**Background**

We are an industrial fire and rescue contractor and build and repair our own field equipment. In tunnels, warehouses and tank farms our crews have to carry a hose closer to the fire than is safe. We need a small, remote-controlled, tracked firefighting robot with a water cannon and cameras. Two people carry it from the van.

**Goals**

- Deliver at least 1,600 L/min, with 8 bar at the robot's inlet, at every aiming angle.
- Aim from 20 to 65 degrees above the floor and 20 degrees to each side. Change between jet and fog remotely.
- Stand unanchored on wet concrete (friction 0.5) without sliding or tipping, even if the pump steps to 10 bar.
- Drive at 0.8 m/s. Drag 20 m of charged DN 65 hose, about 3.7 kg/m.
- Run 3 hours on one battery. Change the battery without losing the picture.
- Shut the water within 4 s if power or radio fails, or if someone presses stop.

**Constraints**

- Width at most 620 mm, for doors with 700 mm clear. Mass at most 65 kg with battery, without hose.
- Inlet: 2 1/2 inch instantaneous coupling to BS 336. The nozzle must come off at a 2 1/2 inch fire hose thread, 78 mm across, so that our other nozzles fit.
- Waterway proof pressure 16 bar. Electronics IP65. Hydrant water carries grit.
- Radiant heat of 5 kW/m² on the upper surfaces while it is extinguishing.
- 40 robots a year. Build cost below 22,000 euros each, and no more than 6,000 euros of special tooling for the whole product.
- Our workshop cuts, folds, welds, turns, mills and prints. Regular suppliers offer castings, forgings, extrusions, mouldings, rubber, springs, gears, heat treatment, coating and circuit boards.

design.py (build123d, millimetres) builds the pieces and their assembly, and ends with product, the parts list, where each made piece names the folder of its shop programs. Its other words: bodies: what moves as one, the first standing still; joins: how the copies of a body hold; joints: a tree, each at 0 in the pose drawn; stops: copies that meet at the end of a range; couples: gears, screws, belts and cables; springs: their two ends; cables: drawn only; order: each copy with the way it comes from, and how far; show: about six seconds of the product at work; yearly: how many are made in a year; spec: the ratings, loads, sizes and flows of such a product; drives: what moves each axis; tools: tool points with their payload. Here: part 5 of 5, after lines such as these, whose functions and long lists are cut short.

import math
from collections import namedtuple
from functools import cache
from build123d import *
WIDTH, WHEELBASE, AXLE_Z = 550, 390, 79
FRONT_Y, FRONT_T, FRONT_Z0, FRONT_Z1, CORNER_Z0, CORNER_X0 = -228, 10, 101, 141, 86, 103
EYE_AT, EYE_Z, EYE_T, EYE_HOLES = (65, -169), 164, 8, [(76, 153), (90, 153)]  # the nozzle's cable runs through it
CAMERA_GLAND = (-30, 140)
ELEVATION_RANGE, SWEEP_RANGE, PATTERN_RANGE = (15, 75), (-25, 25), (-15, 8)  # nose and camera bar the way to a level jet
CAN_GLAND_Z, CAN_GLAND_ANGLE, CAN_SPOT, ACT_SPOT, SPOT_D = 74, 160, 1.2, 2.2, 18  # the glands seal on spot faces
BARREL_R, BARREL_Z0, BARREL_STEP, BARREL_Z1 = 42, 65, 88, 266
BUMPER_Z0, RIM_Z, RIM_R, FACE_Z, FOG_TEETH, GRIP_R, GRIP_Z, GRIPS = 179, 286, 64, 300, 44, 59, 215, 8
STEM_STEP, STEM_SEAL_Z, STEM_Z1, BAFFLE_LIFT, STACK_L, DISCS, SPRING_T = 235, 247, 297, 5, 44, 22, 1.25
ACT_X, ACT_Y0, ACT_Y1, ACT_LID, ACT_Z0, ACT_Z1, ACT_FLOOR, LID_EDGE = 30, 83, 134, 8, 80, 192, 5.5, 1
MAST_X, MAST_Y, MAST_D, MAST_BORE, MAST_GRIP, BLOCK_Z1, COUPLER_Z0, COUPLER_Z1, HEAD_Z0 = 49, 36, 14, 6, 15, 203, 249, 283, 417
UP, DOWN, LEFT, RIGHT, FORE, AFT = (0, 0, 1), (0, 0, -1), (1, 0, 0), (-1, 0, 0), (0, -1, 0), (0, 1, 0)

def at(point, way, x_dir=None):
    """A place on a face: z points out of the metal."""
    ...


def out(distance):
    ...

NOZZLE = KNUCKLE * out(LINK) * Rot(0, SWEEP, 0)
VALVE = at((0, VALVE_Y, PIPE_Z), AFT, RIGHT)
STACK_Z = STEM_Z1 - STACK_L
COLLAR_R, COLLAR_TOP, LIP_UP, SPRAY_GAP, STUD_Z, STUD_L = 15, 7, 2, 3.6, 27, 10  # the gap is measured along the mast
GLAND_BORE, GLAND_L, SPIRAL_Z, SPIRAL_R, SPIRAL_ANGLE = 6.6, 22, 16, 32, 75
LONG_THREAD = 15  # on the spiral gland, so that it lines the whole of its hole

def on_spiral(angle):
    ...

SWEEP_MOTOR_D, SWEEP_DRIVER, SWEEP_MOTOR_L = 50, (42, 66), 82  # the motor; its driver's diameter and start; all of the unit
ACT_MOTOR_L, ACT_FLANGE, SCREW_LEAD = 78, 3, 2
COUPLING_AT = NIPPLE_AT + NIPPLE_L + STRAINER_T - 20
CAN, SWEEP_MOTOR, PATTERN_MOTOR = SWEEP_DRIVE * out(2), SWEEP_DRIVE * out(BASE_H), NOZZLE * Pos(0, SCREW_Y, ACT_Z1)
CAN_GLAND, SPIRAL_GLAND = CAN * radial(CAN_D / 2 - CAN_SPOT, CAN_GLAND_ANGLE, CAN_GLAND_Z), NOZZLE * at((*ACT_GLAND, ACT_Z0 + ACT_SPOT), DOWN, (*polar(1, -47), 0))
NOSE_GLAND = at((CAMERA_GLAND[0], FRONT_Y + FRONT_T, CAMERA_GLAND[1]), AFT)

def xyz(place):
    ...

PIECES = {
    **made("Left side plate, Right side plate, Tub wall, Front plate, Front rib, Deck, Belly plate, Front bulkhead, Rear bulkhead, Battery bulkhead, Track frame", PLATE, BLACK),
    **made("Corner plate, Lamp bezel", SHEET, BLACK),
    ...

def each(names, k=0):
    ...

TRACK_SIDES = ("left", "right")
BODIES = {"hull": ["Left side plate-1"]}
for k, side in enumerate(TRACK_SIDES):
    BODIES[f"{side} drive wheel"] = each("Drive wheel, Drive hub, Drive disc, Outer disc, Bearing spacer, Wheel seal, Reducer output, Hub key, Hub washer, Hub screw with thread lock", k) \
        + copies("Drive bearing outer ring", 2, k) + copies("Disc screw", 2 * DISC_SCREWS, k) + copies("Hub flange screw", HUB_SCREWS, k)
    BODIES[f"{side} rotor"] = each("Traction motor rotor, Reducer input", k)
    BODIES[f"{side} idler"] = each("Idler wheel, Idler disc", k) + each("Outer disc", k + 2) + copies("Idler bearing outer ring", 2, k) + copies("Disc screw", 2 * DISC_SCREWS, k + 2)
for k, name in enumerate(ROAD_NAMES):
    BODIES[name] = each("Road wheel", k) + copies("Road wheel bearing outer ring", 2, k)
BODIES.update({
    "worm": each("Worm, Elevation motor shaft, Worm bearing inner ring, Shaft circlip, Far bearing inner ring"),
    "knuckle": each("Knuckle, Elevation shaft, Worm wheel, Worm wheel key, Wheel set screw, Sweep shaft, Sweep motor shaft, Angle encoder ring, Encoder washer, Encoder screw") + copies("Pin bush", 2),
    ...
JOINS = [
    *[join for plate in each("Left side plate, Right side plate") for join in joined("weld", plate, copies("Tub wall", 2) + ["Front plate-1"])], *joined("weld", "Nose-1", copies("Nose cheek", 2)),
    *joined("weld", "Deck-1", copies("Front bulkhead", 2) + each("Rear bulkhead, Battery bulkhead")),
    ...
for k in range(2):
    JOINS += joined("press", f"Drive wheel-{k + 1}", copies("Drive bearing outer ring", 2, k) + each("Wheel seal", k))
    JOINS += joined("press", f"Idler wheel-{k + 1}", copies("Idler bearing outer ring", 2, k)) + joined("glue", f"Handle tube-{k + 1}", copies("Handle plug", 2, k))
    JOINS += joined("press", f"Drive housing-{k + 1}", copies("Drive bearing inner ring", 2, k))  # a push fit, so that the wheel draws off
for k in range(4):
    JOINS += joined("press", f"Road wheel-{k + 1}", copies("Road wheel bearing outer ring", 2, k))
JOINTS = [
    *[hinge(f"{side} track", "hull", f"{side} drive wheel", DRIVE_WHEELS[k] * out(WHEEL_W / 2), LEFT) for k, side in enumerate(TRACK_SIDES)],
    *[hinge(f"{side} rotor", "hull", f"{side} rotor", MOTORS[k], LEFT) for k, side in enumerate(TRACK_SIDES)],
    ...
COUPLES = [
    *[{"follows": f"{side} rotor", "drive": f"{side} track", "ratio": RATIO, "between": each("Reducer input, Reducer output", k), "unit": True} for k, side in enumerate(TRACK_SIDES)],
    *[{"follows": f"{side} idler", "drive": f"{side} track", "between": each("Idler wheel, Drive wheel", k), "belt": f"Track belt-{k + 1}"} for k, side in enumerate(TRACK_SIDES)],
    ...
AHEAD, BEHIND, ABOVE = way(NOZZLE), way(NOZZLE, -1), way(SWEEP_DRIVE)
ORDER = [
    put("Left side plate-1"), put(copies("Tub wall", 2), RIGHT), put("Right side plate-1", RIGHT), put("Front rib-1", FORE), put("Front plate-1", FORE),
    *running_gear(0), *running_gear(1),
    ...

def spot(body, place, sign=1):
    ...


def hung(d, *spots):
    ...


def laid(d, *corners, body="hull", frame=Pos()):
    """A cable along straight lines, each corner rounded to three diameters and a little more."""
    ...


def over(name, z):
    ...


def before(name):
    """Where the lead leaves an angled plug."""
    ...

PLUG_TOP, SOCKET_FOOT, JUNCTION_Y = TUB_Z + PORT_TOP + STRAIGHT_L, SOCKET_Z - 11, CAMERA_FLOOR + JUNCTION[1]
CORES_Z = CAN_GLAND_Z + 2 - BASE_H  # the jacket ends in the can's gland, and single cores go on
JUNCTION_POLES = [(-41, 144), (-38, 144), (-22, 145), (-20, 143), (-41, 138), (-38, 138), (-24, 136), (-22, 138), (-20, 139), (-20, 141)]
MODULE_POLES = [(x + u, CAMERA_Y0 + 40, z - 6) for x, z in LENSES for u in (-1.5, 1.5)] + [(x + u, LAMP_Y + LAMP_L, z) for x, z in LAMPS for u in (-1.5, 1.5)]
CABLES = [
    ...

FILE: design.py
    # The camera's cable has a loop under the nose, so that its plug lifts off.
    hung(5, spot("hull", at(before("camera"), FORE)), spot("hull", at((-70, -194, 138), (-1, 0, -0.12))), spot("hull", at((-88, -194, 135), (-1, 0, -0.15))), spot("hull", at((-108, -174, 130), (0, 1, -0.15))),
         spot("hull", at((-88, -154, 125), (1, 0, -0.1))), spot("hull", at((-52, -154, 125), LEFT)), spot("hull", at((CAMERA_GLAND[0], -175, 134), (0, -1, 0.45))),
         spot("hull", NOSE_GLAND * out(GLAND_L), -1), spot("hull", at((CAMERA_GLAND[0], JUNCTION_Y, CAMERA_GLAND[1]), FORE))),
    *[laid(1.2, (x0, JUNCTION_Y, z0), (x0, FRONT_Y - 3, z0), (x, FRONT_Y - 3, z), (x, y, z)) for (x0, z0), (x, y, z) in zip(JUNCTION_POLES, MODULE_POLES)],
    # The nozzle's cable has its slack in a loop under the nose, the sweep motor's in a bow beside the can.
    hung(6.5, spot("hull", at(before("nozzle"), FORE)), spot("hull", at((78, -198, 137), (1, 0, -0.15))), spot("hull", at((91, -198, 135), (1, 0, -0.15))), spot("hull", at((113, -176, 130), (0, 1, -0.15))),
         spot("hull", at((91, -154, 126), (-1, -0.05, 0))), spot("hull", at((*EYE_AT, EYE_Z - 6), UP)), spot("hull", at((*EYE_AT, EYE_Z + EYE_T + 6), UP)), spot("hull", at((68, -165, 214), (0.1, 0.2, 1))),
         spot("nozzle", NOZZLE * at((56, 48, 30), (-0.45, 0.9, 0.1))), *[spot("nozzle", SPIRAL_GLAND * on_spiral(a), -1) for a in (SPIRAL_ANGLE, SPIRAL_ANGLE / 2, 0)],
         spot("nozzle", SPIRAL_GLAND * out(-LONG_THREAD), -1), spot("nozzle", NOZZLE * at((11, 101, ACT_Z1 - ACT_MOTOR_L), (-1.2, 0.3, 1)))),
    hung(5, spot("hull", at(over("sweep", PLUG_TOP), UP)), spot("hull", at((-55, -43, 247), (-0.8, -0.9, 1))), spot("knuckle", at((-113, -33, 311), (0.45, 1.4, 1))),
         spot("nozzle", CAN_GLAND * out(GLAND_L + 1), -1), spot("nozzle", CAN_GLAND * out(-8), -1)),
    *[laid(1.2, (30.8, y, CORES_Z), (26.5, y, CORES_Z), (26.5, y, 76), (SWEEP_DRIVER[0] / 2, y, 76), body="nozzle", frame=SWEEP_MOTOR * Rot(0, 0, CAN_GLAND_ANGLE)) for y in (-1.95, -0.65, 0.65, 1.95)],
]

product = {
    "name": "Tracked firefighting robot with water monitor",
    "yearly": 40,
    "pieces": PIECES, "bodies": BODIES, "joins": JOINS, "joints": JOINTS, "couples": COUPLES, "order": ORDER,
    "stops": [{"joint": "valve", "at": angle, "between": ["Valve ball-1", "Valve body-1"]} for angle in (0, 90)]
    + [{"joint": "pattern", "at": end, "between": each(pair)} for end, pair in zip(PATTERN_RANGE, ("Pattern sleeve, Actuator foot", "Pattern nut, Pattern lead screw"))]
    + [{"joint": "baffle", "at": end, "between": each(pair)} for end, pair in ((0, "Baffle, Stem"), (BAFFLE_LIFT, "Baffle, Baffle cap"))],
    "springs": [{"copy": "Baffle spring-1", "from": ["baffle", xyz(NOZZLE * out(STACK_Z))], "to": ["nozzle", xyz(NOZZLE * out(STEM_Z1))]}],

    # On 10 bar the valve keeps the recoil within five sixths of what the floor holds at the jet's angle above it, sweep included; estimated:
    #   15 degrees above the floor: 42 degrees open, 270 N, 620 litres a minute;  30 degrees: 47 open, 370 N, 800;  40 degrees: 52 open, 500 N, 1,020;  from 55 degrees: wide open.
    # The jet is only lowered or swept aside once the valve has closed that far. The transmitter checks the limit (3.7, 4.1 and 4.5 bar), and the valve closes further if it is passed.
    # The recoil's line then always meets the floor between the axles, or overturns with a third of what the weight rights, and the brakes (1,020 N) hold it.
    # The stop button, a flat battery or a lost radio link shuts the valve in 3 s, which is slow enough for the hose, while the worm keeps the jet's angle.
    "spec": {"size": [None, WIDTH, None], "grams": 57000, "volts": 25.2, "ip": 65, "run_hours": 3,
             "flows": [{"of": "water", "bar": 8, "in": xyz(VALVE * out(COUPLING_AT + 78)), "out": mouth, "open": {"valve": 90, "baffle": BAFFLE_LIFT}, "shut": {"valve": 0}, "bore": 2}
                       for mouth in (xyz(NOZZLE * Pos(0, 38.5, BARREL_Z1 + 3)), [MAST_X + COLLAR_R, MAST_Y, HEAD_Z0 + COLLAR_TOP + SPRAY_GAP / 2])],
             "loads": [{"on": "Barrel-1", "newtons": 1400, "way": BEHIND, "at": xyz(NOZZLE * out(BARREL_Z1))}, {"in": "Feed pipe-1", "bar": 16}]},
    # Supply rails
    #   25.2 V, 60 A: battery socket, main fuse, contactor, the two traction drivers (25 A each, 50 A peak); return by the minus bus bar
    #   24 V, 5 A: main fuse, the board's fuse, power switch, buffer pack, controller board; 5 V, 2 A and 3.3 V, 0.2 A are made on the board
    # Loads
    #   traction motors, brakes and encoders: a cable each from their driver; the drivers take their orders by CAN
    #   elevation and pattern motors with their encoders: a bridge each on the board, limited to 2.1 and 1.1 A
    #   sweep servo (1.5 A) and valve actuator (0.8 A): their own drivers, with supply and CAN in one cable each from the board
    #   elevation encoder, pressure transmitter, cameras and radio: the board's 5 V; lamps and contactor coil: a switch each on the board
    #   the emergency stop cuts the contactor's coil, both bridges, the sweep servo and the valve: all motors stop, the brakes close and the valve shuts, while cameras and radio stay on
    #   the power switch lies before the buffer pack, so that nothing draws on the battery when it is off
    #   each lead outside the tub ends in an M12 plug on the deck
    "cables": CABLES,
    "drives": [
        *[{"joint": f"{side} track", "by": each("Traction motor stator, Traction motor rotor", k), "rated": 30, "peak": 60, "speed": 720, "brake": True} for k, side in enumerate(TRACK_SIDES)],
        {"joint": "elevation", "by": ["Elevation motor-1", "Elevation motor shaft-1"], "rated": 40, "peak": 65, "speed": 11, "brake": True},  # no brake of its own: the worm locks itself
        {"joint": "sweep", "by": ["Sweep motor-1", "Sweep motor shaft-1"], "rated": 24, "peak": 40, "speed": 36},
        {"joint": "pattern", "by": ["Pattern motor-1", "Pattern lead screw-1"], "rated": 450, "peak": 600, "speed": 5, "brake": True},  # no brake of its own: the screw locks itself
        {"joint": "valve", "by": ["Valve actuator-1", "Valve actuator hub-1"], "rated": 20, "peak": 25, "speed": 30},
    ],
    "tools": [{"on": "Baffle cap-1", "at": xyz(NOZZLE * out(FACE_Z)), "payload_kg": 1}],  # it carries only the water that stands in the nozzle
    "show": [
        {"move": {"left track": 360, "right track": 360, "elevation": -25}, "seconds": 1.5},
        {"light": True, "move": {"valve": 43, "baffle": 2}, "seconds": 0.7},
        {"move": {"sweep": -30, "pattern": 8}, "seconds": 1.2},
        {"move": {"sweep": 0, "elevation": 20}, "seconds": 1},
        {"move": {"sweep": 18, "valve": 90, "pattern": -15, "baffle": 4.5}, "seconds": 1.1},
        {"move": {"sweep": 0, "elevation": 0, "pattern": 0, "baffle": 0, "valve": 0}, "seconds": 1.2},
    ],
}
